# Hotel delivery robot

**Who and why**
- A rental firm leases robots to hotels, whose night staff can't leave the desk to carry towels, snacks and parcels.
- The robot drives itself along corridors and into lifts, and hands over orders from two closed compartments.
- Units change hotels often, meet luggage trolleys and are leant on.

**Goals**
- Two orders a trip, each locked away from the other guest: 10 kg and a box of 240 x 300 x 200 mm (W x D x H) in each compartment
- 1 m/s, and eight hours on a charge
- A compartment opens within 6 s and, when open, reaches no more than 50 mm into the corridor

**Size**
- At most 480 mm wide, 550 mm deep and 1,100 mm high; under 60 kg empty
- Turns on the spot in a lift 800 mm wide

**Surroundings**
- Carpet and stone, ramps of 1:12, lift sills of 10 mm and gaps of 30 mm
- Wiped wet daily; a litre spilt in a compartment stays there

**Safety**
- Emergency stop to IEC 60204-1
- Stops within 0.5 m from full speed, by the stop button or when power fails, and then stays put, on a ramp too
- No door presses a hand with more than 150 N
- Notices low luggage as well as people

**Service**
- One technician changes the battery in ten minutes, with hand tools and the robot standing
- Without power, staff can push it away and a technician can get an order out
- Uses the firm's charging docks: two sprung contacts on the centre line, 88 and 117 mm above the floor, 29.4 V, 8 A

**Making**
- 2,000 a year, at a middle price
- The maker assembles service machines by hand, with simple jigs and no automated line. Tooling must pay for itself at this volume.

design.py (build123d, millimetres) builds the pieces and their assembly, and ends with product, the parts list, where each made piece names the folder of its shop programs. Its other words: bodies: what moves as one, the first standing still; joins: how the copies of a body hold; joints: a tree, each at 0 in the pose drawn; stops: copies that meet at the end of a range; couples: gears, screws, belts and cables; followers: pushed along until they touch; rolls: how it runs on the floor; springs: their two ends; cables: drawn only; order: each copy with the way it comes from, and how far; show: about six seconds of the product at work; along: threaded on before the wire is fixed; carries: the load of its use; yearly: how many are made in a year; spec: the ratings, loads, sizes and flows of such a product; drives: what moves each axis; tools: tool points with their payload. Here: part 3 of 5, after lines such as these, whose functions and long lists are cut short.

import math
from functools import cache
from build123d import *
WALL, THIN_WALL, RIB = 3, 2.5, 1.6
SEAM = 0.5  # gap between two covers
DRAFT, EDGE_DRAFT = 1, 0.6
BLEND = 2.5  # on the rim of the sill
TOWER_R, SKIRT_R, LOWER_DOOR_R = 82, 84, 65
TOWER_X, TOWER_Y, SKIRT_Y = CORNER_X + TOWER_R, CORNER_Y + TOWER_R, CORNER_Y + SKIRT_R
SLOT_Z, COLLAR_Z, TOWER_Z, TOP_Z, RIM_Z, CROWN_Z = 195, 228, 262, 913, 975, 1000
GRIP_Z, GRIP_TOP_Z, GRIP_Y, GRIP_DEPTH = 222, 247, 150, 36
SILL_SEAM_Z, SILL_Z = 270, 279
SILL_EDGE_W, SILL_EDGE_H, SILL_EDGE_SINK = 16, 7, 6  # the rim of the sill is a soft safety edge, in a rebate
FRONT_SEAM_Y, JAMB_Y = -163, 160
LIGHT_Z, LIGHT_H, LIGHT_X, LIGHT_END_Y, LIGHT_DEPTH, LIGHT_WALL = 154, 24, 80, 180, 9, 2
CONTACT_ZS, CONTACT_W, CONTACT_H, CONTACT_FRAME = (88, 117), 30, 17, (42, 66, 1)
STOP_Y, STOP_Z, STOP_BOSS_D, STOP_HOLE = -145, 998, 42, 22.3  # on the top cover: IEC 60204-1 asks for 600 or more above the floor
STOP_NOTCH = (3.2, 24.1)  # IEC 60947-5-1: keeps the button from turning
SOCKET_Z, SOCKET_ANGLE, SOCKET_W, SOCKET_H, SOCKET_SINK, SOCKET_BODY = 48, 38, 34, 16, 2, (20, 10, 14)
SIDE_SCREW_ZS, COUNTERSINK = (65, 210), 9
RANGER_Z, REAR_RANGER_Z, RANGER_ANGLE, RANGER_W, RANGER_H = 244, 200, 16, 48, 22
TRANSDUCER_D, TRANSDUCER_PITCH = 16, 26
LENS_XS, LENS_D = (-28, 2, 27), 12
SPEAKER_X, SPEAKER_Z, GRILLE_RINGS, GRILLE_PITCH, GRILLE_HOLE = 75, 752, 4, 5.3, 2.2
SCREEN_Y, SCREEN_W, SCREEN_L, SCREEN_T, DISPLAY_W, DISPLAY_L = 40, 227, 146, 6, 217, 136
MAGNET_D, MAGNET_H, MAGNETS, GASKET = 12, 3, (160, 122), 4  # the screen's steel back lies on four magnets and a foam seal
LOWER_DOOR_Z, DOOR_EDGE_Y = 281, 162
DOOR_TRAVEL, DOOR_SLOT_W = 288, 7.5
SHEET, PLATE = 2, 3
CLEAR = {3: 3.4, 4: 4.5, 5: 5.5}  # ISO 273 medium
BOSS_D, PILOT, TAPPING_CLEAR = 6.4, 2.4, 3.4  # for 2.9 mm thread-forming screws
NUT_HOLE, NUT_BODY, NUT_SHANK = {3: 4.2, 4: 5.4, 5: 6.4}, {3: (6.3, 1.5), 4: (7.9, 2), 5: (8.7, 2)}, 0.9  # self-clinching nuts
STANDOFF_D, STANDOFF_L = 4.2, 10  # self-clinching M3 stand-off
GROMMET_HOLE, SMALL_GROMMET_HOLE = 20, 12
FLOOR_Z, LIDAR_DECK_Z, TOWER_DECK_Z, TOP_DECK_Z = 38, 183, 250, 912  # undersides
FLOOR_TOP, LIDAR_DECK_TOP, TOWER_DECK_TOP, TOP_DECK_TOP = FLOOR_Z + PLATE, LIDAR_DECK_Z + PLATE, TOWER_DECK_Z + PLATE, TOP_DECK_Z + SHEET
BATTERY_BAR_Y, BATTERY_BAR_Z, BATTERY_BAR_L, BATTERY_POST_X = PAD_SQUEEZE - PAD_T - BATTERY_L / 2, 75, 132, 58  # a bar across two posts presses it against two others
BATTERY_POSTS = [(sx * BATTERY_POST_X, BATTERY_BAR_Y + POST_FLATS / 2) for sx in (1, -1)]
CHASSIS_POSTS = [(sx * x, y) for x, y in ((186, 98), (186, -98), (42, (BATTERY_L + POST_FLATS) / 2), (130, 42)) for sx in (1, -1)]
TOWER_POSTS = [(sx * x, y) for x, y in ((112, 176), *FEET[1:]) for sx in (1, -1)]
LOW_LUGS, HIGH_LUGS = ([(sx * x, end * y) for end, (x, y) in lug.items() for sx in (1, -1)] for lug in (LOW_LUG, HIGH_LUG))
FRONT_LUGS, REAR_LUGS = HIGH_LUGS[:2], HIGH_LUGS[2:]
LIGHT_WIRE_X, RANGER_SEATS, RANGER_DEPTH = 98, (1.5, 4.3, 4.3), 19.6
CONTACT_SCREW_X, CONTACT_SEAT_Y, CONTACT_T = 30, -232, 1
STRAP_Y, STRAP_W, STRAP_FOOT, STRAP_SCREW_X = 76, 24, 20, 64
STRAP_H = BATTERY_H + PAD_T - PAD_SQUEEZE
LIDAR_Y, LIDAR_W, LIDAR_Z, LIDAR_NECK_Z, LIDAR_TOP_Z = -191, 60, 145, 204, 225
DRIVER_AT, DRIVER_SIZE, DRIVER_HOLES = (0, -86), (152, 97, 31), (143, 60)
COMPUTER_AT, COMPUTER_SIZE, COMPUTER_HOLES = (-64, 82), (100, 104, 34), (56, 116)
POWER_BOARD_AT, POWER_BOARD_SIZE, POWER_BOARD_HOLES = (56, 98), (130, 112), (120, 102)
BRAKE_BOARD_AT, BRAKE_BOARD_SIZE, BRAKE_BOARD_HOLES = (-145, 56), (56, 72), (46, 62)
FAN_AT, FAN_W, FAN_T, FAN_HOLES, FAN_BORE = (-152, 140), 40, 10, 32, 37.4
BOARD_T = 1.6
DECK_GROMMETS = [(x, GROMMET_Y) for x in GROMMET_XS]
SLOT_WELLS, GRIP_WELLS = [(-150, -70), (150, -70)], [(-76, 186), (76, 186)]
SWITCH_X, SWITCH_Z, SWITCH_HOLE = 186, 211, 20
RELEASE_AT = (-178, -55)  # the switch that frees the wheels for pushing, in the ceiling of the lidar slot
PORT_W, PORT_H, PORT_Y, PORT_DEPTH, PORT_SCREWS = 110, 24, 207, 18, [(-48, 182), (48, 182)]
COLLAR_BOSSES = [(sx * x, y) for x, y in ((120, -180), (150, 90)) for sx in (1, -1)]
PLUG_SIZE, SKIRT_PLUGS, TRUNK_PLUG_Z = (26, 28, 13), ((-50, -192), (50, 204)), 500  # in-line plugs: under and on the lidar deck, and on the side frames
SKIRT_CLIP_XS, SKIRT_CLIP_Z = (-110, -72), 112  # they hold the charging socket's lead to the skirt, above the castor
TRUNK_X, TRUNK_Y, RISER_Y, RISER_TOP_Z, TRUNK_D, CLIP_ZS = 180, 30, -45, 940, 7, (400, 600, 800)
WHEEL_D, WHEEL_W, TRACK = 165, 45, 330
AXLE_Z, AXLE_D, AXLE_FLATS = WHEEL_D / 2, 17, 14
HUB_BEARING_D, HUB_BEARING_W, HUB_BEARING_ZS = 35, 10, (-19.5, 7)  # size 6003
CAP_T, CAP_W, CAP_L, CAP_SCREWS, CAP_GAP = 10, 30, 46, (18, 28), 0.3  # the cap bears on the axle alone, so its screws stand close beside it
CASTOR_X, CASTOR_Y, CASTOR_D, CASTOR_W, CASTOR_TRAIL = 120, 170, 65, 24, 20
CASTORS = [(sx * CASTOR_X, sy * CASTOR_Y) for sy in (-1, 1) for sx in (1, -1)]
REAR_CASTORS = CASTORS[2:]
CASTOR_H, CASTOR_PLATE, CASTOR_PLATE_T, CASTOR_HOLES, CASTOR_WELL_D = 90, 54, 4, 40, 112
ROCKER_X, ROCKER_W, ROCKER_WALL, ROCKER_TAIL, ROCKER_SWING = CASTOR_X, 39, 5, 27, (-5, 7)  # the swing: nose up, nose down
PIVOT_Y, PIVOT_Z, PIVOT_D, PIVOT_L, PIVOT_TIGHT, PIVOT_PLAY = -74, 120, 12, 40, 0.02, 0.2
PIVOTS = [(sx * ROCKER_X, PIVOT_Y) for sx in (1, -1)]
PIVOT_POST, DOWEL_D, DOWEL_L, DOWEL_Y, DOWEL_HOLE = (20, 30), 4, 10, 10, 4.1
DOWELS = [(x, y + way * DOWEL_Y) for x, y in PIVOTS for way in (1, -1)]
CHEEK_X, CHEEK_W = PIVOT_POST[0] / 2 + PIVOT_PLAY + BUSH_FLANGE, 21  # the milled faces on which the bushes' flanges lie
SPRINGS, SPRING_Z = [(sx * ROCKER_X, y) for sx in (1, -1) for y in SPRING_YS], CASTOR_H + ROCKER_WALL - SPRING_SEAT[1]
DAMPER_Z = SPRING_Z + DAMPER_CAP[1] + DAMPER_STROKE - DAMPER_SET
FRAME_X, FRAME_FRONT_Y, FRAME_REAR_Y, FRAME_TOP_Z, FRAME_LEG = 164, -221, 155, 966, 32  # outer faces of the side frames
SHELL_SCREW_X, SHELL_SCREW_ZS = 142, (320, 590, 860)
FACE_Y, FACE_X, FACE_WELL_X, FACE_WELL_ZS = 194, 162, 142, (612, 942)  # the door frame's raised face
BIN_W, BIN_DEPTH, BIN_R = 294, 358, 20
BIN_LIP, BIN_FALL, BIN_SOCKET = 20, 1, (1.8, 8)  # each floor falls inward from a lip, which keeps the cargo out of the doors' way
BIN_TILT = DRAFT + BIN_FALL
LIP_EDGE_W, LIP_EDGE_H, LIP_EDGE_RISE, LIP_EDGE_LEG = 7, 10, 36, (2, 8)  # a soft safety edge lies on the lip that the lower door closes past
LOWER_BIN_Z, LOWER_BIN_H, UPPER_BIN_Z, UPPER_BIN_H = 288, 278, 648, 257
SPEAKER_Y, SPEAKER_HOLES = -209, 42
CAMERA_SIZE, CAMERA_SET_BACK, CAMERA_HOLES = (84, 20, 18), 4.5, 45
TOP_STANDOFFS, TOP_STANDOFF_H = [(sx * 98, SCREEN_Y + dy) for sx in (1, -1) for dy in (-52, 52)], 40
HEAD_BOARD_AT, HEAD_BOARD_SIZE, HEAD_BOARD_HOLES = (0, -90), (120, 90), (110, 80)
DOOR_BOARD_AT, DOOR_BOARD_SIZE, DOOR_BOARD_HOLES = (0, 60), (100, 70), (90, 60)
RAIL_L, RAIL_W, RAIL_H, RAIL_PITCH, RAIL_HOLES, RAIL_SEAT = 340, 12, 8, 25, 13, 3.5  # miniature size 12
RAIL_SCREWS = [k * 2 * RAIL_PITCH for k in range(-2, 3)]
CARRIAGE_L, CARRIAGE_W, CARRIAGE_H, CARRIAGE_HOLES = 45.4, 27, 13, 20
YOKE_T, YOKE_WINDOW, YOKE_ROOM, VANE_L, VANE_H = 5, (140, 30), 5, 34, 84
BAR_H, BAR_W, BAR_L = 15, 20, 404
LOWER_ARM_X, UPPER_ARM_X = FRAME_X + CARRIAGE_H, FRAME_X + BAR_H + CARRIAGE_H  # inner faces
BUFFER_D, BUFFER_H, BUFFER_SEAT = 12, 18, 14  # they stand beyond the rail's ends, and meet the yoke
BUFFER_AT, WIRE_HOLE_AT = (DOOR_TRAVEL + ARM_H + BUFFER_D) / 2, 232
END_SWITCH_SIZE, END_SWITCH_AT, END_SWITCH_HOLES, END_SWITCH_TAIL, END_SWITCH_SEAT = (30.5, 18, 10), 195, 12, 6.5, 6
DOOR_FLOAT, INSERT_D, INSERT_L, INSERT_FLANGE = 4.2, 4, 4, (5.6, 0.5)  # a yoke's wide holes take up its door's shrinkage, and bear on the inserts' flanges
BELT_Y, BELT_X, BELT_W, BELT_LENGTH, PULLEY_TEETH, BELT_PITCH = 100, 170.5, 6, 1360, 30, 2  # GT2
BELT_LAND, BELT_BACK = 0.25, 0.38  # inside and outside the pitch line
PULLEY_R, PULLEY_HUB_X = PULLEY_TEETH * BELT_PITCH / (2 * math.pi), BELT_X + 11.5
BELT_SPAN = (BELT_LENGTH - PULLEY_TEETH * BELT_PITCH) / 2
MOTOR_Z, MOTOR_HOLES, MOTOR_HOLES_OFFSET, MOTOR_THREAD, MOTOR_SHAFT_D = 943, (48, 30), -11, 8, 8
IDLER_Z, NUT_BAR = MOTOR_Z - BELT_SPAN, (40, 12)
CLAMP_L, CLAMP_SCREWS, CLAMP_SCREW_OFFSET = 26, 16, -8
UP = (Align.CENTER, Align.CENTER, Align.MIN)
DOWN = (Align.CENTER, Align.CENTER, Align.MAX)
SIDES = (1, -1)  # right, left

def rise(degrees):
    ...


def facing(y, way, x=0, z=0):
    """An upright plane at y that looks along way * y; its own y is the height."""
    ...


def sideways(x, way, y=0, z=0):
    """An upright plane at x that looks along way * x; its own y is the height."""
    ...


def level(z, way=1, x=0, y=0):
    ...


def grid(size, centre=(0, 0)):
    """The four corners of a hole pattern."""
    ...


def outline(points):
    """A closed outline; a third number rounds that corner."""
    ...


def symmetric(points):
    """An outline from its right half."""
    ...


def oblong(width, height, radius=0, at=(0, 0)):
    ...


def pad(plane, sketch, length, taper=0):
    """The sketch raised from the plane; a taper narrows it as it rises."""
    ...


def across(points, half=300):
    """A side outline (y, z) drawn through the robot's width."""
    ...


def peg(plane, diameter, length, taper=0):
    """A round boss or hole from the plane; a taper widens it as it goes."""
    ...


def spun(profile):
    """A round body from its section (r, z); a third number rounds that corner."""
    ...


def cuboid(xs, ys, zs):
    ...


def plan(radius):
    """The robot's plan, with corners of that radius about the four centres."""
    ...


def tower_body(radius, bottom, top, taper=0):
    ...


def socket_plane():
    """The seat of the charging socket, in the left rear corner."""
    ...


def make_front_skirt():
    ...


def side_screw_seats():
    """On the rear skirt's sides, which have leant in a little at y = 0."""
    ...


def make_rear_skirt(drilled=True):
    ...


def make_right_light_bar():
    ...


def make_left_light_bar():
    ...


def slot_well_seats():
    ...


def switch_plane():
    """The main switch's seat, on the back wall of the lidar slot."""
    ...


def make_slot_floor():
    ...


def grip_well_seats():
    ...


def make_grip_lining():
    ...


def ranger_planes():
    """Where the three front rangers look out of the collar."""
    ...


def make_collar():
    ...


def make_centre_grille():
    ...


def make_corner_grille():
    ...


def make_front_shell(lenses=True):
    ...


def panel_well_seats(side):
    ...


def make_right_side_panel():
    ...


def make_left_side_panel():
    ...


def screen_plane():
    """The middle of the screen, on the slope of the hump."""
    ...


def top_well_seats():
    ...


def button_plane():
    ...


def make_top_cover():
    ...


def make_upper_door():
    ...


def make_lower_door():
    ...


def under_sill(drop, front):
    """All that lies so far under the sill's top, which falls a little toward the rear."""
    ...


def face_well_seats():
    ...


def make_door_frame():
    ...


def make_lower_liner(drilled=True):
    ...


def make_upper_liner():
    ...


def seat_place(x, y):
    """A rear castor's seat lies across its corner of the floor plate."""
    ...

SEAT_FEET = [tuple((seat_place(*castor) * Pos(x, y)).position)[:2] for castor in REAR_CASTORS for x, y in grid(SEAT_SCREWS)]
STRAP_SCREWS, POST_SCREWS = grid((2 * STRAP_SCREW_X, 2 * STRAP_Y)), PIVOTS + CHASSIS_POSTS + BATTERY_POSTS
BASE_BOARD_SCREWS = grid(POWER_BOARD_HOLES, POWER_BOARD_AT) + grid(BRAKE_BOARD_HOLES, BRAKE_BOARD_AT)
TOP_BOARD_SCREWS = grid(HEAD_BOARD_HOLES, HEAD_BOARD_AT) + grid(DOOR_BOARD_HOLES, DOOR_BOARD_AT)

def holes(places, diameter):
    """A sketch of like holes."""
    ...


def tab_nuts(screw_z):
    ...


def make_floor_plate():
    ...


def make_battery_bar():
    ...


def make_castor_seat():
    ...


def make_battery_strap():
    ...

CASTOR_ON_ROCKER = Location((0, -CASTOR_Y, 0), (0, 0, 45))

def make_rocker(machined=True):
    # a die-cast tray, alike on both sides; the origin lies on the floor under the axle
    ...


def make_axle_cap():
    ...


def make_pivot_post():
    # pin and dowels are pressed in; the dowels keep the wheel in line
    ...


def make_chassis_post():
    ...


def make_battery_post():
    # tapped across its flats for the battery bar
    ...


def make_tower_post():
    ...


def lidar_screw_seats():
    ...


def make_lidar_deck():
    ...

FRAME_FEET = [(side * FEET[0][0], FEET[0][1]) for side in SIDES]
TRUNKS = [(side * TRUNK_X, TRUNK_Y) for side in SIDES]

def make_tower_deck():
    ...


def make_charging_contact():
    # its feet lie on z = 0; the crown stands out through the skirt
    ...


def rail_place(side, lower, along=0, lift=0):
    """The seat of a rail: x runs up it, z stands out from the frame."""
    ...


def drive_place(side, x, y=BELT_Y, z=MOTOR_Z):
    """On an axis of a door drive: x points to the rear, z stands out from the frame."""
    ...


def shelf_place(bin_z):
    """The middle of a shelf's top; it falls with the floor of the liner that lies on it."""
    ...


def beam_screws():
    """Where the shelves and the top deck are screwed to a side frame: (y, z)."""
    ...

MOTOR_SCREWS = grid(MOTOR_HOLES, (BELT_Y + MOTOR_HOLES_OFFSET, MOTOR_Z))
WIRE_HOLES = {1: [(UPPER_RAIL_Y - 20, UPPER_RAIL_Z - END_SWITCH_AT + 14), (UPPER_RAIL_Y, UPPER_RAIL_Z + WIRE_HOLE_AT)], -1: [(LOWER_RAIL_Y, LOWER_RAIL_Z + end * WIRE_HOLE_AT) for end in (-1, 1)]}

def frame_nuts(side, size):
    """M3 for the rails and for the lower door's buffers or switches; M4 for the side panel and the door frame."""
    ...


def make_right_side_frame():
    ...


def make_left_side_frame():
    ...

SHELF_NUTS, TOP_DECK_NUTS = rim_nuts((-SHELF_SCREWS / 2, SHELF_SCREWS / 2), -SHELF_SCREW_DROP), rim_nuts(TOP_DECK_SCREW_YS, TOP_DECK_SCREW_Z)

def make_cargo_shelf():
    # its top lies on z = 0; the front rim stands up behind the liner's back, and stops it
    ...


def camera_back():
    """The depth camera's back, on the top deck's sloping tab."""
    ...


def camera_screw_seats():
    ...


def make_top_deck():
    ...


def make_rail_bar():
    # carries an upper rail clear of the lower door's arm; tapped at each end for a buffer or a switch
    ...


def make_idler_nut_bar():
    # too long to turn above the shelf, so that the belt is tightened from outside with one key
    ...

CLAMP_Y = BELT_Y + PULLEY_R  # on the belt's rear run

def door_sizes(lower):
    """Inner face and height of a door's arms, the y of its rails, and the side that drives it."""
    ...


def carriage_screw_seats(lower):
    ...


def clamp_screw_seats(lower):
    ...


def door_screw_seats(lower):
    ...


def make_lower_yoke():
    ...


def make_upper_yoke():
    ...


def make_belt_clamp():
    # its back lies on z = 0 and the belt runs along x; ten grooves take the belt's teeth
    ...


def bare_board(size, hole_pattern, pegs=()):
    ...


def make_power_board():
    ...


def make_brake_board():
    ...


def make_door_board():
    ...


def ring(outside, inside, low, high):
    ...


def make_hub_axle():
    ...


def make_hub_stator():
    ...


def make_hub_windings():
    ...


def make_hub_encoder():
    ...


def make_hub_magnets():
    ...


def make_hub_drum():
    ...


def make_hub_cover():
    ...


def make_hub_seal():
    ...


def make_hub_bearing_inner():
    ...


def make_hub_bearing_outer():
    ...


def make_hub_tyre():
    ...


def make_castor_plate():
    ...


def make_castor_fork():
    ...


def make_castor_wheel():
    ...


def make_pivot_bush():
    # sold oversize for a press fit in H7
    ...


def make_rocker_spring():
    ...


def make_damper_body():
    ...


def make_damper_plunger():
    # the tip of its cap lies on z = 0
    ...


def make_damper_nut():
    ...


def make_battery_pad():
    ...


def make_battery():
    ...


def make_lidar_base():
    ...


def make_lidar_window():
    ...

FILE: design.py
def make_motor_driver():
    # its base lies on z = 0 and it hangs below
    length, width, height = DRIVER_SIZE
    with BuildPart() as driver:
        with BuildSketch(level(-PLATE)):
            RectangleRounded(length, width, 4)
            add(holes(grid(DRIVER_HOLES), CLEAR[4]), mode=Mode.SUBTRACT)
        extrude(amount=PLATE)
        add(pad(level(-height), oblong(length - 20, width, 3), height - PLATE))
        with Locations((0, 0, -height)), GridLocations(9, 0, 12, 1):  # cooling ribs
            Box(5, width - 20, 3, align=UP, mode=Mode.SUBTRACT)
    return driver.part


def make_navigation_computer():
    length, width, height = COMPUTER_SIZE
    with BuildPart() as computer:
        add(pad(level(0), oblong(length, width, 4), height))
        with Locations((0, 0, height)), GridLocations(7, 0, 13, 1):  # cooling ribs
            Box(4, width, 7, align=DOWN, mode=Mode.SUBTRACT)
        with BuildSketch():
            with GridLocations(COMPUTER_HOLES[0], 0, 2, 1):
                SlotCenterToCenter(COMPUTER_HOLES[1], 11, rotation=90)
            add(holes(grid(COMPUTER_HOLES), CLEAR[4]), mode=Mode.SUBTRACT)
        extrude(amount=SHEET)
    return computer.part


def make_screen_computer():
    with BuildPart() as computer:
        add(bare_board(HEAD_BOARD_SIZE, HEAD_BOARD_HOLES))
        with Locations((0, 0, BOARD_T)):
            Box(40, 40, 14, align=UP)  # heat sink
            with GridLocations(0, HEAD_BOARD_SIZE[1] - 14, 1, 2):  # rows of sockets
                Box(HEAD_BOARD_SIZE[0] - 24, 14, 13, align=UP)
            with GridLocations(HEAD_BOARD_SIZE[0] - 8, 0, 2, 1):
                Box(8, HEAD_BOARD_SIZE[1] - 36, 9, align=UP)
        with Locations((0, 0, BOARD_T + 4)), GridLocations(6, 0, 6, 1):
            Box(3.5, 40, 12, align=UP, mode=Mode.SUBTRACT)
    return computer.part


def make_fan_frame():
    with BuildPart() as frame:
        with BuildSketch():
            RectangleRounded(FAN_W, FAN_W, 3.4)
            Circle(FAN_BORE / 2, mode=Mode.SUBTRACT)
            add(holes(grid((FAN_HOLES, FAN_HOLES)), 3.5), mode=Mode.SUBTRACT)
        extrude(amount=FAN_T)
        Cylinder(10.5, 2, align=UP)
        with PolarLocations(14.5, 3):
            Box(9.5, 3.8, 2, align=UP)
    return frame.part


def make_fan_rotor():
    with BuildPart() as rotor:
        add(peg(level(2), 21, FAN_T - 2.5))
        with Locations((0, 0, FAN_T - 4)), PolarLocations(13.8, 7):
            Box(7.6, 8, 0.8, rotation=(40, 0, 0))
    return rotor.part


def make_ranger():
    # the faces of its transducers lie on z = 0
    with BuildPart() as ranger:
        with GridLocations(TRANSDUCER_PITCH, 0, 2, 1):
            Cylinder(TRANSDUCER_D / 2, 12, align=DOWN)
        with Locations((0, 0, -12)):
            Box(45, 20, BOARD_T, align=DOWN)
            Box(12, 6, RANGER_DEPTH - 12, align=DOWN)  # socket
    return ranger.part


def make_led_strip():
    # as it lies in the front skirt's right channel, about the height of its middle
    with BuildPart() as strip:
        with BuildSketch(level(-5)):
            add(plan(SKIRT_R - LIGHT_DEPTH + 1.6))
            add(plan(SKIRT_R - LIGHT_DEPTH), mode=Mode.SUBTRACT)
            add(outline([(LIGHT_X + 12, -260), (220, -260), (220, -LIGHT_END_Y - 6), (LIGHT_X + 12, -LIGHT_END_Y - 6)]), mode=Mode.INTERSECT)
        extrude(amount=10)
    return strip.part


STOP_RISE, STOP_TRAVEL, STOP_DEEP = 39, 5, 47


def make_stop_body():
    with BuildPart() as body:
        add(spun([(0, -13), (11, -13), (11, 0), (14.75, 0), (14.75, 11, 1.2), (9.15, 11), (9.15, 5), (0, 5)]))
        add(pad(level(0, -1, 0, 11), oblong(STOP_NOTCH[0] - 0.4, 3), WALL - 0.5))  # lug
    return body.part


def make_stop_head():
    return spun([(0, 10.2), (9, 10.2), (9, 20), (15, 20, 1.5), (15, STOP_RISE, 9.5), (0, STOP_RISE)])


def make_stop_nut():
    with BuildPart() as nut:
        add(ring(29, 22, -WALL - 6, -WALL))
        with PolarLocations(14.5, 12):
            Hole(1.45)
    return nut.part


def make_stop_contacts():
    with BuildPart() as contacts:
        add(pad(level(-19), oblong(29.5, 29.5, 2), 6))
        with Locations((0, 0, -STOP_DEEP)), GridLocations(10, 0, 2, 1):
            Box(9.7, 38, STOP_DEEP - 19, align=UP)
    return contacts.part


def snap_wings(half, panel, depth, width):
    """Two sprung barbs that catch behind a panel, at +y and -y."""
    return [across([(s * (half - 1), -panel), (s * (half + 0.7), -panel), (s * half, 2 - depth), (s * (half - 1), 2 - depth)], width / 2) for s in SIDES]


def switch_body(poles):
    radius = SWITCH_HOLE / 2 - 0.15
    with BuildPart() as body:
        add(spun([(0, -14), (radius, -14), (radius, 0), (11.5, 0), (11.5, 2, 1), (8.4, 2), (8.4, -3), (0, -3)]))
        add(snap_wings(radius - 0.1, THIN_WALL, 14, 3))
        with Locations((0, 0, -14)), GridLocations(9, 7, poles, 2):
            Box(4.8, 0.8, 8, align=DOWN)
    return body.part


def switch_rocker():
    with BuildPart() as rocker:
        add(peg(level(-3), 16.6, 9))
        add(across([(-9, 2), (0, 2), (9, 5), (9, 7), (-9, 7)]), mode=Mode.SUBTRACT)
    return rocker.part


def make_main_switch_body():
    return switch_body(1)


def make_main_switch_rocker():
    return switch_rocker()


def make_release_switch_body():
    return switch_body(2)


def make_release_switch_rocker():
    return switch_rocker()


def make_sill_safety_edge():
    # as it lies in the sill's rebate; its hollow and its contact strips are left out
    with BuildPart() as edge:
        add(tower_body(TOWER_R, SILL_SEAM_Z, SILL_Z + 5) & under_sill(SILL_EDGE_SINK - SILL_EDGE_H, DOOR_EDGE_Y + SEAM))
        fillet(edge.faces().sort_by(Axis.Z)[-1].edges().sort_by(Axis.Y)[1:], BLEND)
        add([tower_body(TOWER_R - SILL_EDGE_W, SILL_SEAM_Z, SILL_Z + 5), under_sill(SILL_EDGE_SINK, JAMB_Y + 1)], mode=Mode.SUBTRACT)
    return edge.part


def make_lip_safety_edge():
    # as it lies on the lower lip and turns up both corners; its hollow and its contact strips are left out
    mouth, (leg_t, leg_h) = facing(FACE_Y, -1, 0, LOWER_BIN_Z + BIN_LIP), LIP_EDGE_LEG
    with BuildPart() as edge:
        with BuildSketch(mouth):
            add(symmetric([(BIN_W / 2, 0, BIN_R), (BIN_W / 2, LIP_EDGE_RISE)]))
            add(symmetric([(BIN_W / 2 - LIP_EDGE_H, LIP_EDGE_H, BIN_R - LIP_EDGE_H), (BIN_W / 2 - LIP_EDGE_H, LIP_EDGE_RISE)]), mode=Mode.SUBTRACT)
        extrude(amount=LIP_EDGE_W)
        add(pad(mouth.offset(WALL), oblong(BIN_W - 2 * BIN_R, leg_h, 0, (0, -leg_h / 2)), leg_t))
    return edge.part


def make_charging_socket():
    width, height, depth = SOCKET_BODY
    with BuildPart() as socket:
        add(pad(level(0), oblong(SOCKET_W, SOCKET_H, SOCKET_H), SOCKET_SINK))
        Box(width, height, depth, align=DOWN)
        add(snap_wings(height / 2, WALL, depth, 8))
        add(pad(level(-6), oblong(width - 4, height - 2.4, 2), 10), mode=Mode.SUBTRACT)
        with Locations((0, 0, -6)), GridLocations(7.2, 0, 2, 1):
            Cylinder(2, 6, align=UP)
    return socket.part


def make_service_ports():
    # in place on the grip lining's shelf
    with BuildPart() as ports:
        add(cuboid((0.2 - PORT_W / 2, PORT_W / 2 - 0.2), (PORT_Y - PORT_DEPTH, PORT_Y), (0, PORT_H)))
        with BuildSketch():
            add([oblong(12, 18, 3, (x, y + 3)) for x, y in PORT_SCREWS])
            add(holes(PORT_SCREWS, TAPPING_CLEAR), mode=Mode.SUBTRACT)
        extrude(amount=SHEET)
        for x, size in ((-36, (12.5, 5)), (-16, (12.5, 5)), (8, (15, 5.5)), (34, (12, 11))):  # two USB, HDMI, RJ45
            add(pad(facing(PORT_Y, -1, x, PORT_H / 2), oblong(*size), 9), mode=Mode.SUBTRACT)
    return ports.part


def make_start_button_body():
    with BuildPart() as body:
        add(spun([(0, -18), (5, -18), (5, -12), (6, -12), (6, 0), (7, 0), (7, 0.7), (6.2, 1.5), (4.6, 1.5), (4.6, -2.6), (0, -2.6)]))
        with Locations((0, 0, -18)), GridLocations(5, 0, 2, 1):
            Box(0.5, 2.2, 5, align=DOWN)
    return body.part


def make_start_button_cap():
    return spun([(0, -1), (4.5, -1), (4.5, 1.8, 0.25), (0, 1.8)])


def make_start_button_nut():
    with BuildPart() as nut:
        with BuildSketch(level(-WALL - 3)):
            RegularPolygon(7, 6, major_radius=False)
            Circle(6, mode=Mode.SUBTRACT)
        extrude(amount=3)
    return nut.part


# The loudspeaker: the front of its flange lies on z = 0.
SPEAKER_FLANGE = 0.8

def make_speaker_frame():
    with BuildPart() as frame:
        with BuildSketch(level(-SPEAKER_FLANGE)):
            RectangleRounded(52, 52, 5)
            Circle(22.5, mode=Mode.SUBTRACT)
            add(holes(grid((SPEAKER_HOLES, SPEAKER_HOLES)), TAPPING_CLEAR), mode=Mode.SUBTRACT)
        extrude(amount=SPEAKER_FLANGE)
        add(spun([(0, -18), (20, -18), (22.5, 0), (23.4, 0), (20.8, -18.8), (19, -18.8), (19, -21.8), (20, -21.8), (20, -29.8), (19, -29.8), (19, -32), (0, -32)]))  # basket and magnet
    return frame.part


def make_speaker_cone():
    return spun([(0, -9), (8, -12), (18, -1), (22.3, -1), (22.3, -1.4), (18.2, -1.4), (8, -12.5), (0, -9.5)])


def make_depth_camera():
    # its back lies on z = 0
    width, height, depth = CAMERA_SIZE
    with BuildPart() as camera:
        add(pad(level(0), oblong(width, height, 5), depth))
        add([peg(level(depth, -1, x), LENS_D - 3, 1) for x in LENS_XS], mode=Mode.SUBTRACT)
        add([peg(level(0, 1, side * CAMERA_HOLES / 2), 3, 6) for side in SIDES], mode=Mode.SUBTRACT)
    return camera.part


def make_screen_frame():
    # its glass lies on z = 0
    with BuildPart() as frame:
        add(pad(level(0, -1), oblong(SCREEN_W, SCREEN_L, 3), SCREEN_T))
        Box(DISPLAY_W + 2, DISPLAY_L + 2, 1, align=DOWN, mode=Mode.SUBTRACT)
        add(pad(level(-SCREEN_T, -1), oblong(120, 70, 4), 6))  # touch and display controller
    return frame.part


def make_screen_display():
    with BuildPart() as display:
        Box(DISPLAY_W, DISPLAY_L, 1, align=DOWN)
    return display.part


def make_screen_magnet():
    with BuildPart() as magnet:
        Cylinder(MAGNET_D / 2, MAGNET_H, align=UP)
        chamfer(magnet.edges().filter_by(GeomType.CIRCLE), 0.2)
    return magnet.part


def make_screen_gasket():
    # the screen squeezes it by a quarter
    with BuildPart() as gasket:
        with BuildSketch():
            RectangleRounded(SCREEN_W - 2, SCREEN_L - 2, GASKET + 2)
            offset(amount=-GASKET, mode=Mode.SUBTRACT)
        extrude(amount=GASKET)
    return gasket.part


def make_aerial():
    return pad(level(0, -1), oblong(14, 80, 2), 0.8)


def rail_section(play):
    wide, waist = RAIL_W / 2 + play, RAIL_W / 2 - 1 + play
    return symmetric([(wide, -play), (wide, 3.6), (waist, 4.6), (waist, 5.4), (wide, 6.4), (wide, RAIL_H + play)])


def make_door_rail():
    with BuildPart() as rail:
        add(pad(sideways(-RAIL_L / 2, 1), rail_section(0), RAIL_L))
        with Locations((0, 0, RAIL_H)), GridLocations(RAIL_PITCH, 0, RAIL_HOLES, 1):
            CounterBoreHole(1.75, 3, RAIL_H - RAIL_SEAT)
    return rail.part


def make_door_carriage():
    with BuildPart() as carriage:
        with Locations((0, 0, 3)):
            Box(CARRIAGE_L - 13, CARRIAGE_W, CARRIAGE_H - 3, align=UP)
            Box(CARRIAGE_L, CARRIAGE_W - 0.8, CARRIAGE_H - 3.5, align=UP)
        add(pad(sideways(-CARRIAGE_L, 1), rail_section(0.05), 2 * CARRIAGE_L), mode=Mode.SUBTRACT)
        add([peg(level(CARRIAGE_H, -1, x, y), 3, 3.5) for x, y in grid((CARRIAGE_HOLES, CARRIAGE_HOLES))], mode=Mode.SUBTRACT)
    return carriage.part


def make_door_buffer():
    return spun([(1.65, 0), (BUFFER_D / 2, 0), (BUFFER_D / 2, BUFFER_H, 1), (3.3, BUFFER_H), (3.3, BUFFER_SEAT), (1.65, BUFFER_SEAT)])


def make_end_switch():
    # the origin lies between its screws; it senses through its top near the end at -x, and its lead leaves at +x
    length, width, height = END_SWITCH_SIZE
    with BuildPart() as case:
        add(pad(level(0), oblong(length, width, 0.5, (END_SWITCH_TAIL - length / 2, 0)), height))
        with Locations((0, 0, height)), GridLocations(0, END_SWITCH_HOLES, 1, 2):
            Hole(1.6)
        with Locations((0, 0, END_SWITCH_SEAT)), GridLocations(0, END_SWITCH_HOLES + 1, 1, 2):
            Box(7, 7, height, align=UP, mode=Mode.SUBTRACT)
    return case.part


# The worm gear motor: its face lies on z = 0, its shaft points to +z and its motor to -x.
GEARBOX_SIZE, DOOR_MOTOR_D, DOOR_MOTOR_L, DOOR_MOTOR_KNOB = (58, 40, 33), 31.5, 64, (26, 8)
DOOR_MOTOR_END = MOTOR_HOLES_OFFSET - GEARBOX_SIZE[0] / 2 - DOOR_MOTOR_L


def make_door_gearbox():
    length, width, height = GEARBOX_SIZE
    with BuildPart() as gearbox:
        add(pad(level(-height), oblong(length, width, 3, (MOTOR_HOLES_OFFSET, 0)), height))
        Cylinder(6.5, 1, align=UP)
        Hole(MOTOR_SHAFT_D / 2 + 0.05)
        add([peg(level(0, -1, x, y), 4, MOTOR_THREAD) for x, y in grid(MOTOR_HOLES, (MOTOR_HOLES_OFFSET, 0))], mode=Mode.SUBTRACT)
    return gearbox.part


def make_door_motor():
    with BuildPart() as motor:
        add(peg(sideways(DOOR_MOTOR_END + 12, 1, 0, -GEARBOX_SIZE[2] / 2), DOOR_MOTOR_D, DOOR_MOTOR_L - 12))
        add(peg(sideways(DOOR_MOTOR_END, 1, 0, -GEARBOX_SIZE[2] / 2), DOOR_MOTOR_D - 4, 12))  # cap over the Hall encoder
    return motor.part


def make_door_motor_knob():
    # on the tail of the motor's shaft: it winds the door by hand
    diameter, width = DOOR_MOTOR_KNOB
    with BuildPart() as knob:
        add(spun([(0, 0), (2, 0), (2, 1), (diameter / 2, 1), (diameter / 2, 1 + width), (0, 1 + width)]))
        with PolarLocations(diameter / 2 + 0.5, 12):
            Hole(2)
    return knob.part


def make_door_motor_shaft():
    with BuildPart() as shaft:
        add(peg(level(-GEARBOX_SIZE[2]), MOTOR_SHAFT_D, GEARBOX_SIZE[2] + 22))
        chamfer(shaft.edges().filter_by(GeomType.CIRCLE), 0.4)
        add(cuboid((MOTOR_SHAFT_D / 2 - 1, 5), (-5, 5), (10, 22)), mode=Mode.SUBTRACT)
    return shaft.part


def toothed_wheel(bore):
    """The flanged rim of a GT2 pulley, about the middle of its belt."""
    tips = PULLEY_R - BELT_LAND
    with BuildPart() as wheel:
        add(spun([(bore / 2, -4.5), (11, -4.5), (11, -3.5), (tips, -3.5), (tips, 3.5), (11, 3.5), (11, 4.5), (bore / 2, 4.5)]))
        with PolarLocations(tips, PULLEY_TEETH):
            Box(1.5, 1.15, 7, mode=Mode.SUBTRACT)
    return wheel.part


SET_SCREW_Z = 8


def make_door_pulley():
    with BuildPart() as pulley:
        add(toothed_wheel(MOTOR_SHAFT_D))
        add(ring(16, MOTOR_SHAFT_D, 4.5, PULLEY_HUB_X - BELT_X))
        add(peg(sideways(0, 1, 0, SET_SCREW_Z), 4, 9), mode=Mode.SUBTRACT)
    return pulley.part


def make_idler_wheel():
    return toothed_wheel(8.1)


IDLER_SLEEVE = (FRAME_X - BELT_X, 5.5)


def make_idler_sleeve():
    low, high = IDLER_SLEEVE
    return spun([(2.55, low), (5.5, low), (5.5, -4.6), (4, -4.6), (4, 4.6), (5, 4.6), (5, high), (2.55, high)])


def make_door_belt():
    # hangs from the pulley at the origin; its teeth are left out
    with BuildPart() as belt:
        with BuildSketch(level(-BELT_W / 2)):
            with Locations((0, -BELT_SPAN / 2)):
                SlotCenterToCenter(BELT_SPAN, 2 * (PULLEY_R + BELT_BACK), rotation=90)
                SlotCenterToCenter(BELT_SPAN, 2 * (PULLEY_R - BELT_LAND), rotation=90, mode=Mode.SUBTRACT)
        extrude(amount=BELT_W)
    return belt.part


def grommet(hole, bore, across_flange, panel):
    """The flange that is pushed through the sheet is a cone."""
    r, big, low = hole / 2, across_flange / 2, -panel - 2
    return spun([(bore / 2, 2, 0.4), (big, 2, 0.8), (big, 0, 0.8), (r, 0), (r, -panel), (big, -panel, 0.5), (r - 0.5, low), (bore / 2, low, 0.4)])


def make_deck_grommet():
    return grommet(GROMMET_HOLE, 15, 23, PLATE)


def make_frame_grommet():
    return grommet(GROMMET_HOLE, 15, 23, SHEET)


def make_wire_grommet():
    return grommet(SMALL_GROMMET_HOLE, 8, 15, SHEET)


CLIP_HEIGHT = 6.5  # of the cable that it holds


def make_cable_clip():
    with BuildPart() as clip:
        Box(19, 19, 1.5, align=UP)
        with BuildSketch(facing(-5, 1)):
            with Locations((0, CLIP_HEIGHT)):
                Circle(TRUNK_D / 2 + 1.8)
                Circle(TRUNK_D / 2 + 0.4, mode=Mode.SUBTRACT)
                Rectangle(TRUNK_D - 2, 10, align=(Align.CENTER, Align.MIN), mode=Mode.SUBTRACT)
        extrude(amount=10)
    return clip.part


def make_harness_plug():
    # plug and socket as mated
    length, width, height = PLUG_SIZE
    with BuildPart() as plug:
        Box(length, width, height, align=UP)
        chamfer(plug.edges().filter_by(Axis.X).group_by(Axis.Z)[-1].sort_by(Axis.Y)[0], 2)  # key
        with Locations((0, 0, height)):
            Box(length / 2, 7, 2.5, align=UP)  # latch
    return plug.part


# ======== Standard fasteners ========

# head diameter, head height, key
HEADS = {"ISO7380": {3: (5.7, 1.65, 2), 4: (7.6, 2.2, 2.5), 5: (9.5, 2.75, 3)}, "ISO4762": {3: (5.5, 3, 2.5), 5: (8.5, 5, 4)}, "ISO10642": {3: (6.72, 1.86, 2), 4: (8.96, 2.48, 2.5)}, "TAPPING": {2.9: (5.5, 2.4, 2)}}


@cache
def make_screw(name):
    standard, size = name.split()
    d, length = (float(number) for number in size.lstrip("M").split("x"))
    across_head, height, key = HEADS[standard][d]
    r, big = d / 2, across_head / 2
    tip = [(0.2 * r, -length), (r, 0.8 * d - length)] if standard == "TAPPING" else [(0.77 * r, -length), (r, 0.12 * d - length)]
    crown = [(big, 0.9 * height), (0.9 * big, height)] if standard == "ISO4762" else [(big, 0.2 * height), (0.85 * big, 0.6 * height), (0.52 * big, height)]
    head = [(r, -height), (big, 0), (0, 0)] if standard == "ISO10642" else [(r, 0), (big, 0), *crown, (0, height)]
    with BuildPart() as screw:
        add(spun([(0, -length), *tip, *head]))
        with BuildSketch(level(head[-1][1])):
            RegularPolygon(key / 2, 6, major_radius=False)
        extrude(amount=-0.55 * height, mode=Mode.SUBTRACT)
    return screw.part


def dowel_pin(d, length):
    r, c = d / 2, d / 10
    return spun([(0, 0), (r - c, 0), (r, c), (r, length - c), (r - c, length), (0, length)])


def make_pivot_pin():
    return dowel_pin(PIVOT_D, PIVOT_L)


def make_post_dowel():
    return dowel_pin(DOWEL_D, DOWEL_L)


def make_set_screw():
    with BuildPart() as screw:
        add(spun([(0, -5), (1.55, -5), (2, -4.5), (2, 0), (0, 0)]))
        with BuildSketch():
            RegularPolygon(1, 6, major_radius=False)
        extrude(amount=-2, mode=Mode.SUBTRACT)
    return screw.part


def hexagon(flats, d, height, thread_depth):
    """A hexagon stand-off with turned ends, tapped from the top."""
    with BuildPart() as body:
        Cylinder(0.59 * flats, height, align=UP)
        chamfer(body.edges().filter_by(GeomType.CIRCLE), 0.08 * flats)
        with BuildSketch():
            RegularPolygon(flats / 2, 6, major_radius=False, rotation=30)
        extrude(amount=height, mode=Mode.INTERSECT)
        add(peg(level(height, -1), d, thread_depth), mode=Mode.SUBTRACT)
    return body.part


def make_cover_standoff():
    with BuildPart() as body:
        add(hexagon(7, 4, TOP_STANDOFF_H, 10))
        add(peg(level(0), 4, 10), mode=Mode.SUBTRACT)
    return body.part


def make_clamp_standoff():
    with BuildPart() as body:
        add(hexagon(5.5, 3, BAR_H, 6))
        add(peg(level(0, -1), 3, 6))
    return body.part


def make_board_standoff():
    return ring(STANDOFF_D, 3, 0, STANDOFF_L)


@cache
def make_clinch_nut(size):
    bore, shank, body, height = size / 2, NUT_HOLE[size] / 2, NUT_BODY[size][0] / 2, NUT_BODY[size][1]
    return spun([(bore, -NUT_SHANK), (shank, -NUT_SHANK), (shank, 0), (body, 0), (body, height), (bore, height)])


def make_insert():
    return ring(INSERT_D, 3, -INSERT_L, 0)


def make_door_insert():
    with BuildPart() as insert:
        add(make_insert())
        add(ring(INSERT_FLANGE[0], 3, -INSERT_FLANGE[1], 0))
    return insert.part


# ======== Places ========

def on(z, places, way=1):
    """Places on a level face; way = -1 for its underside."""
    return [level(z, way, x, y).location for x, y in places]


def at(planes, lift=0):
    return [plane.offset(lift).location for plane in planes]


LOWER_UPPER = (True, False)
ROCKERS = [Pos(side * ROCKER_X, 0, 0) for side in SIDES]
CAPS = [rocker * Pos(0, 0, AXLE_Z - AXLE_FLATS / 2 - CAP_T) for rocker in ROCKERS]
HUBS = [sideways(side * TRACK / 2, side, 0, AXLE_Z).location for side in SIDES]
HUB_BEARINGS = [hub * Pos(0, 0, z) for hub in HUBS for z in HUB_BEARING_ZS]
CORNERS = [Rot(0, 0, 0), Rot(0, 180, 0), Rot(180, 0, 0), Rot(0, 0, 180)]  # front right, front left, rear right, rear left
CONTACTS = [facing(CONTACT_SEAT_Y + CONTACT_T, -1, 0, z).location for z in CONTACT_ZS]
GRILLE_PLANES = ranger_planes() + [facing(SKIRT_Y - WALL + THIN_WALL + (TOWER_Z - RANGER_Z) * rise(EDGE_DRAFT), 1, 0, REAR_RANGER_Z)]  # centre, right, left, rear
GRILLES = [plane.location * Rot(0, 0, turn) for plane, turn in zip(GRILLE_PLANES, (0, 0, 180, 0))]
RANGERS = [plane.offset(-seat) for plane, seat in zip(GRILLE_PLANES, RANGER_SEATS + RANGER_SEATS[:1])]
STOP_SEAT = level(STOP_Z, 1, 0, STOP_Y).location
SPEAKERS = [facing(SPEAKER_Y, -1, side * SPEAKER_X, SPEAKER_Z).location for side in SIDES]
SCREEN_SEAT = screen_plane().offset(-SCREEN_T - MAGNET_H).location
POWER_BOARD_Z, TOP_BOARD_Z = LIDAR_DECK_Z + STANDOFF_L, TOP_DECK_Z + STANDOFF_L
RAILS = [rail_place(side, lower) for lower in LOWER_UPPER for side in SIDES]
CARRIAGES = [rail_place(side, lower, DOOR_TRAVEL / 2 * (-1 if lower else 1)) for lower in LOWER_UPPER for side in SIDES]
BUFFERS = [rail_place(door_sizes(lower)[3], lower, end * BUFFER_AT) for lower in LOWER_UPPER for end in (-1, 1)]
END_SWITCHES = [rail_place(-door_sizes(lower)[3], lower, end * END_SWITCH_AT) * Rot(0, 0, 90 - 90 * end) for lower in LOWER_UPPER for end in (-1, 1)]
MOTORS = [drive_place(side, FRAME_X - SHEET) for side in SIDES]
PULLEYS = [drive_place(side, BELT_X) for side in SIDES]
IDLERS = [drive_place(side, BELT_X, z=IDLER_Z) for side in SIDES]
CLAMPS = [drive_place(door_sizes(lower)[3], LOWER_ARM_X, CLAMP_Y, door_sizes(lower)[1]) * Rot(0, 0, -90) for lower in LOWER_UPPER]
CLAMP_BOSSES = [clamp * Pos(side * CLAMP_SCREWS / 2, CLAMP_SCREW_OFFSET) for clamp in CLAMPS for side in SIDES]
BEAM_SEATS = [sideways(side * FRAME_X, side, y, z).location for y, z in beam_screws() for side in SIDES]
HARNESS_PLUGS = [place * Rot(0, 0, 90) for place in on(LIDAR_DECK_Z, SKIRT_PLUGS[:1], -1) + on(LIDAR_DECK_TOP, SKIRT_PLUGS[1:]) + [sideways(side * FRAME_X, side, RISER_Y, TRUNK_PLUG_Z).location for side in SIDES]]
CABLE_CLIPS = [sideways(side * FRAME_X, side, RISER_Y, z).location for side in SIDES for z in CLIP_ZS] + [facing(SKIRT_Y - WALL, -1, x, SKIRT_CLIP_Z).location * Rot(0, 0, 90) for x in SKIRT_CLIP_XS]
BATTERY_BAR, RELEASE_SEAT = facing(BATTERY_BAR_Y, -1, 0, BATTERY_BAR_Z).location, level(COLLAR_Z, -1, *RELEASE_AT).location
LOWER_LINER, UPPER_LINER = (Location((0, FACE_Y - WALL, z), (BIN_TILT, 0, 0)) for z in (LOWER_BIN_Z, UPPER_BIN_Z))
SHELVES = [shelf_place(LOWER_BIN_Z), shelf_place(UPPER_BIN_Z)]
CASTOR_PLATES = [rocker * CASTOR_ON_ROCKER for rocker in ROCKERS] + [seat_place(*castor) * Pos(0, 0, -FLOOR_TOP) for castor in REAR_CASTORS]
CASTOR_BOLTS = [[plate * Pos(x, y, CASTOR_H) for x, y in grid((CASTOR_HOLES, CASTOR_HOLES))] for plate in CASTOR_PLATES]

# size: {sheet: seats}; each nut is pressed in from the side away from its screw's head
NUTS = {
    5: {"Floor plate-1": on(FLOOR_Z, SEAT_FEET + STRAP_SCREWS, -1),
        **{f"Castor seat-{k}": [bolt * Pos(0, 0, PLATE) for bolt in bolts] for k, bolts in enumerate(CASTOR_BOLTS[2:], 1)},
        "Tower deck-1": on(TOWER_DECK_Z, FRAME_FEET, -1)},
    4: {"Floor plate-1": on(FLOOR_TOP, LOW_LUGS) + at(tab_nuts(SIDE_SCREW_ZS[0])),
        "Lidar deck-1": on(LIDAR_DECK_TOP, REAR_LUGS + grid(DRIVER_HOLES, DRIVER_AT)) + on(LIDAR_DECK_Z, FRONT_LUGS + SLOT_WELLS + GRIP_WELLS + grid(COMPUTER_HOLES, COMPUTER_AT), -1) + at(tab_nuts(SIDE_SCREW_ZS[1])),
        "Right side frame-1": at(frame_nuts(1, 4)), "Left side frame-1": at(frame_nuts(-1, 4)),
        **{f"Cargo shelf-{k}": [shelf * nut for nut in at(SHELF_NUTS)] for k, shelf in enumerate(SHELVES, 1)},
        "Top deck-1": at(TOP_DECK_NUTS)},
    3: {"Lidar deck-1": on(LIDAR_DECK_Z, grid((FAN_HOLES, FAN_HOLES), FAN_AT), -1), "Right side frame-1": at(frame_nuts(1, 3)), "Left side frame-1": at(frame_nuts(-1, 3))},
}

# name: standard, seats
SCREWS = {
    "Castor screw with thread lock": ("ISO7380 M5x12", [bolt * Location((0, 0, -CASTOR_PLATE_T), (180, 0, 0)) for bolts in CASTOR_BOLTS for bolt in bolts]),
    "Seat screw": ("ISO7380 M5x8", on(FLOOR_TOP + PLATE, SEAT_FEET)),
    "Cap screw with thread lock": ("ISO4762 M5x25", [cap * seat for cap in CAPS for seat in on(0, grid(CAP_SCREWS), -1)]),
    "Strap screw": ("ISO7380 M5x8", on(FLOOR_TOP + SHEET, STRAP_SCREWS)),
    "Battery bar screw": ("ISO7380 M5x12", [BATTERY_BAR * Pos(side * BATTERY_POST_X, 0, PLATE) for side in SIDES]),
    "Floor screw with thread lock": ("ISO7380 M5x12", on(FLOOR_Z, POST_SCREWS, -1)),
    "Lidar deck screw with thread lock": ("ISO7380 M5x12", on(LIDAR_DECK_TOP, POST_SCREWS)),
    "Tower post screw": ("ISO7380 M5x12", on(LIDAR_DECK_Z, TOWER_POSTS, -1)),
    "Tower deck screw": ("ISO7380 M5x12", on(TOWER_DECK_TOP, TOWER_POSTS[:2])),
    "Lidar screw": ("ISO7380 M3x8", at(lidar_screw_seats())),
    "Driver screw with thread lock": ("ISO7380 M4x8", on(LIDAR_DECK_Z - PLATE, grid(DRIVER_HOLES, DRIVER_AT), -1)),
    "Computer screw": ("ISO7380 M4x8", on(LIDAR_DECK_TOP + SHEET, grid(COMPUTER_HOLES, COMPUTER_AT))),
    "Fan screw": ("ISO7380 M3x16", on(LIDAR_DECK_TOP + FAN_T, grid((FAN_HOLES, FAN_HOLES), FAN_AT))),
    "Board screw": ("ISO7380 M3x6", on(POWER_BOARD_Z + BOARD_T, BASE_BOARD_SCREWS) + on(TOP_BOARD_Z + BOARD_T, TOP_BOARD_SCREWS)),
    "Contact screw": ("TAPPING 2.9x9.5", [contact * Location((side * CONTACT_SCREW_X, 0, 0), (180, 0, 0)) for contact in CONTACTS for side in SIDES]),
    "Low lug screw": ("ISO7380 M4x8", on(FLOOR_Z - WALL, LOW_LUGS, -1)),
    "High lug screw": ("ISO7380 M4x8", on(LIDAR_DECK_TOP + WALL, FRONT_LUGS) + on(LIDAR_DECK_Z - WALL, REAR_LUGS, -1)),
    "Skirt screw": ("ISO10642 M4x10", at(side_screw_seats())),
    "Lining screw": ("ISO7380 M4x8", at(slot_well_seats() + grip_well_seats(), THIN_WALL)),
    "Port screw": ("TAPPING 2.9x9.5", on(GRIP_Z + SHEET, PORT_SCREWS)),
    "Collar screw": ("TAPPING 2.9x13", on(TOWER_DECK_TOP, COLLAR_BOSSES)),
    "Foot screw": ("ISO7380 M5x8", on(TOWER_DECK_TOP + SHEET, FRAME_FEET)),
    "Rear foot screw": ("ISO7380 M5x16", on(TOWER_DECK_TOP + SHEET, TOWER_POSTS[2:])),
    "Beam screw": ("ISO7380 M4x8", BEAM_SEATS),
    "Lower rail screw": ("ISO4762 M3x8", [rail * Pos(x, 0, RAIL_SEAT) for rail in RAILS[:2] for x in RAIL_SCREWS]),
    "Upper rail screw": ("ISO4762 M3x25", [rail * Pos(x, 0, RAIL_SEAT) for rail in RAILS[2:] for x in RAIL_SCREWS]),
    "Buffer screw": ("ISO7380 M3x20", [buffer * Pos(0, 0, BUFFER_SEAT) for buffer in BUFFERS]),
    "Switch screw": ("ISO7380 M3x10", [switch * Pos(0, side * END_SWITCH_HOLES / 2, END_SWITCH_SEAT) for switch in END_SWITCHES for side in SIDES]),
    "Motor screw with thread lock": ("ISO7380 M4x8", [sideways(side * FRAME_X, side, y, z).location for side in SIDES for y, z in MOTOR_SCREWS]),
    "Idler screw with thread lock": ("ISO4762 M5x20", [idler * Pos(0, 0, IDLER_SLEEVE[1]) for idler in IDLERS]),
    "Camera screw": ("ISO7380 M3x6", at(camera_screw_seats())),
    "Speaker screw": ("TAPPING 2.9x9.5", [speaker * Location((x, y, -SPEAKER_FLANGE), (180, 0, 0)) for speaker in SPEAKERS for x, y in grid((SPEAKER_HOLES, SPEAKER_HOLES))]),
    "Shell screw": ("TAPPING 2.9x13", [facing(FRAME_FRONT_Y + SHEET, 1, side * SHELL_SCREW_X, z).location for side in SIDES for z in SHELL_SCREW_ZS]),
    "Door frame screw": ("ISO7380 M4x8", at(face_well_seats(), THIN_WALL)),
    "Door screw": ("ISO7380 M3x8", at(door_screw_seats(True) + door_screw_seats(False))),
    "Carriage screw with thread lock": ("ISO10642 M3x8", at(carriage_screw_seats(True) + carriage_screw_seats(False))),
    "Clamp screw": ("ISO7380 M3x10", at(clamp_screw_seats(True) + clamp_screw_seats(False))),
    "Panel screw": ("ISO7380 M4x8", at(panel_well_seats(1) + panel_well_seats(-1), THIN_WALL)),
    "Top cover screw with nylon patch": ("ISO7380 M4x8", at(top_well_seats(), THIN_WALL)),
    "Standoff screw": ("ISO7380 M4x8", on(TOP_DECK_Z, TOP_STANDOFFS, -1)),
}


def placed(piece, places):
    return [place * piece for place in places]


def clinched(size):
    return placed(make_clinch_nut(size), [seat for seats in NUTS[size].values() for seat in seats])


def screwed(name):
    standard, seats = SCREWS[name]
    return placed(make_screw(standard), seats)


if __name__ == "__main__":
    assembly = Compound(children=[
        Location() * make_floor_plate(),  # Floor plate-1
        *placed(make_castor_seat(), [seat_place(*castor) for castor in REAR_CASTORS]),  # Castor seat
        *placed(make_castor_plate(), CASTOR_PLATES),  # Castor plate
        *placed(make_castor_fork(), on(0, CASTORS)),  # Castor fork
        *placed(make_castor_wheel(), [sideways(x, 1, y + CASTOR_TRAIL, CASTOR_D / 2).location for x, y in CASTORS]),  # Castor wheel
        *placed(make_rocker(), ROCKERS),  # Rocker
        *placed(make_axle_cap(), CAPS),  # Axle cap
        *placed(make_pivot_bush(), [sideways(x + side * CHEEK_X, -side, y, PIVOT_Z).location for x, y in PIVOTS for side in SIDES]),  # Pivot bush
        *placed(make_pivot_post(), on(FLOOR_TOP, PIVOTS)),  # Pivot post
        *placed(make_pivot_pin(), [sideways(x - PIVOT_L / 2, 1, y, PIVOT_Z).location for x, y in PIVOTS]),  # Pivot pin
        *placed(make_post_dowel(), on(FLOOR_Z, DOWELS)),  # Post dowel
        *placed(make_rocker_spring(), on(SPRING_Z, SPRINGS)),  # Rocker spring
        *placed(make_damper_body(), on(DAMPER_Z, SPRINGS)),  # Damper body
        *placed(make_damper_plunger(), on(SPRING_Z, SPRINGS)),  # Damper plunger
        *placed(make_damper_nut(), on(LIDAR_DECK_Z, SPRINGS, -1) + on(LIDAR_DECK_TOP, SPRINGS)),  # Damper nut
        *placed(make_hub_axle(), HUBS),  # Hub axle
        *placed(make_hub_stator(), HUBS),  # Hub stator
        *placed(make_hub_windings(), HUBS),  # Hub windings
        *placed(make_hub_encoder(), HUBS),  # Hub encoder
        *placed(make_hub_bearing_inner(), HUB_BEARINGS),  # Hub bearing inner ring
        *placed(make_hub_bearing_outer(), HUB_BEARINGS),  # Hub bearing outer ring
        *placed(make_hub_magnets(), HUBS),  # Hub rotor
        *placed(make_hub_drum(), HUBS),  # Hub drum
        *placed(make_hub_cover(), HUBS),  # Hub cover
        *placed(make_hub_seal(), HUBS),  # Hub seal
        *placed(make_hub_tyre(), HUBS),  # Tyre
        Location((0, 0, FLOOR_TOP)) * make_battery(),  # Battery-1
        BATTERY_BAR * make_battery_bar(),  # Battery bar-1
        *placed(make_battery_strap(), on(FLOOR_TOP, [(0, -STRAP_Y), (0, STRAP_Y)])),  # Battery strap
        *placed(make_battery_pad(), on(FLOOR_TOP + STRAP_H, [(0, -STRAP_Y), (0, STRAP_Y)]) + [BATTERY_BAR]),  # Battery pad
        *placed(make_chassis_post(), on(FLOOR_TOP, CHASSIS_POSTS)),  # Chassis post
        *placed(make_battery_post(), on(FLOOR_TOP, BATTERY_POSTS)),  # Battery post
        Location() * make_lidar_deck(),  # Lidar deck-1
        *placed(make_deck_grommet(), on(LIDAR_DECK_TOP, DECK_GROMMETS) + on(TOWER_DECK_TOP, TRUNKS)),  # Deck grommet
        *placed(make_board_standoff(), on(LIDAR_DECK_Z, BASE_BOARD_SCREWS) + on(TOP_DECK_Z, TOP_BOARD_SCREWS)),  # Board standoff
        Location((0, LIDAR_Y, LIDAR_Z)) * make_lidar_base(),  # Lidar base-1
        Location((0, LIDAR_Y, LIDAR_NECK_Z)) * make_lidar_window(),  # Lidar window-1
        Location((*DRIVER_AT, LIDAR_DECK_Z)) * make_motor_driver(),  # Motor driver-1
        Location((*COMPUTER_AT, LIDAR_DECK_TOP)) * make_navigation_computer(),  # Navigation computer-1
        Location((*POWER_BOARD_AT, POWER_BOARD_Z)) * make_power_board(),  # Power board-1
        Location((*BRAKE_BOARD_AT, POWER_BOARD_Z)) * make_brake_board(),  # Brake board-1
        Location((*FAN_AT, LIDAR_DECK_TOP)) * make_fan_frame(),  # Fan frame-1
        Location((*FAN_AT, LIDAR_DECK_TOP)) * make_fan_rotor(),  # Fan rotor-1
        *placed(make_tower_post(), on(LIDAR_DECK_TOP, TOWER_POSTS)),  # Tower post
        Location() * make_front_skirt(),  # Front skirt-1
        Location() * make_rear_skirt(),  # Rear skirt-1
        *placed(make_led_strip(), [Pos(0, 0, LIGHT_Z + LIGHT_H / 2) * corner for corner in CORNERS]),  # LED strip
        *placed(make_right_light_bar(), [Rot(0, 0, 0), Rot(0, 0, 180)]),  # Right light bar
        *placed(make_left_light_bar(), [Rot(0, 0, 0), Rot(0, 0, 180)]),  # Left light bar
        *placed(make_charging_contact(), CONTACTS),  # Charging contact
        socket_plane().location * make_charging_socket(),  # Charging socket-1
        STOP_SEAT * make_stop_body(),  # Stop button body-1
        STOP_SEAT * make_stop_head(),  # Stop button head-1
        STOP_SEAT * make_stop_nut(),  # Stop button nut-1
        STOP_SEAT * make_stop_contacts(),  # Stop button contacts-1
        Location() * make_slot_floor(),  # Slot floor-1

        switch_plane().location * make_main_switch_body(),  # Main switch body-1
        switch_plane().location * make_main_switch_rocker(),  # Main switch rocker-1
        Location() * make_grip_lining(),  # Grip lining-1
        Location((0, 0, GRIP_Z)) * make_service_ports(),  # Service ports-1
        Location() * make_collar(),  # Collar-1
        RELEASE_SEAT * make_release_switch_body(),  # Release switch body-1
        RELEASE_SEAT * make_release_switch_rocker(),  # Release switch rocker-1
        *placed(make_centre_grille(), GRILLES[::3]),  # Centre grille
        *placed(make_corner_grille(), GRILLES[1:3]),  # Corner grille
        *placed(make_ranger(), at(RANGERS)),  # Ranger
        Location() * make_tower_deck(),  # Tower deck-1
        Location() * make_right_side_frame(),  # Right side frame-1
        Location() * make_left_side_frame(),  # Left side frame-1
        *placed(make_frame_grommet(), [sideways(side * FRAME_X, side, RISER_Y, RISER_TOP_Z).location for side in SIDES]),  # Frame grommet
        *placed(make_wire_grommet(), [sideways(side * FRAME_X, side, y, z).location for side in SIDES for y, z in WIRE_HOLES[side]]),  # Wire grommet
        *placed(make_cable_clip(), CABLE_CLIPS),  # Cable clip
        *placed(make_harness_plug(), HARNESS_PLUGS),  # Harness plug
        *placed(make_cargo_shelf(), SHELVES),  # Cargo shelf
        Location() * make_top_deck(),  # Top deck-1
        camera_back().location * make_depth_camera(),  # Depth camera-1
        Location((*HEAD_BOARD_AT, TOP_BOARD_Z)) * make_screen_computer(),  # Screen computer-1
        Location((*DOOR_BOARD_AT, TOP_BOARD_Z)) * make_door_board(),  # Door board-1
        *placed(make_cover_standoff(), on(TOP_DECK_TOP, TOP_STANDOFFS)),  # Cover standoff
        *placed(make_rail_bar(), RAILS[2:]),  # Rail bar
        *placed(make_door_rail(), RAILS),  # Door rail
        *placed(make_door_carriage(), CARRIAGES),  # Door carriage
        *placed(make_door_buffer(), BUFFERS),  # Door buffer
        *placed(make_end_switch(), END_SWITCHES),  # End switch
        *placed(make_door_gearbox(), MOTORS),  # Door gearbox
        *placed(make_door_motor(), MOTORS),  # Door motor
        *placed(make_door_motor_shaft(), MOTORS),  # Door motor shaft
        *placed(make_door_motor_knob(), [motor * sideways(DOOR_MOTOR_END, -1, 0, -GEARBOX_SIZE[2] / 2).location for motor in MOTORS]),  # Door motor knob
        *placed(make_door_pulley(), PULLEYS),  # Door pulley
        *placed(make_set_screw(), [pulley * sideways(8, 1, 0, SET_SCREW_Z).location for pulley in PULLEYS]),  # Set screw with thread lock
        *placed(make_idler_sleeve(), IDLERS),  # Idler sleeve
        *placed(make_idler_wheel(), IDLERS),  # Idler wheel
        *placed(make_idler_nut_bar(), [sideways(side * (FRAME_X - SHEET), -side, BELT_Y, IDLER_Z).location for side in SIDES]),  # Idler nut bar
        *placed(make_door_belt(), [sideways(side * BELT_X, side, BELT_Y, MOTOR_Z).location for side in SIDES]),  # Door belt
        *placed(make_belt_clamp(), CLAMPS),  # Belt clamp
        *placed(make_insert(), CLAMP_BOSSES),  # Clamp insert
        *placed(make_clamp_standoff(), CLAMP_BOSSES[2:]),  # Clamp standoff
        Location() * make_front_shell(),  # Front shell-1
        *placed(make_speaker_frame(), SPEAKERS),  # Speaker frame
        *placed(make_speaker_cone(), SPEAKERS),  # Speaker cone
        Location() * make_door_frame(),  # Door frame-1
        LOWER_LINER * make_lower_liner(),  # Lower liner-1
        UPPER_LINER * make_upper_liner(),  # Upper liner-1
        Location() * make_sill_safety_edge(),  # Sill safety edge-1
        Location() * make_lip_safety_edge(),  # Lip safety edge-1
        Location() * make_lower_door(),  # Lower door-1
        Location() * make_lower_yoke(),  # Lower yoke-1
        Location() * make_upper_door(),  # Upper door-1
        Location() * make_upper_yoke(),  # Upper yoke-1
        *placed(make_door_insert(), at(door_screw_seats(True) + door_screw_seats(False), -YOKE_T)),  # Door insert
        Location() * make_right_side_panel(),  # Right side panel-1
        Location() * make_left_side_panel(),  # Left side panel-1
        Location() * make_top_cover(),  # Top cover-1
        button_plane().location * make_start_button_body(),  # Start button body-1
        button_plane().location * make_start_button_cap(),  # Start button cap-1
        button_plane().location * make_start_button_nut(),  # Start button nut-1
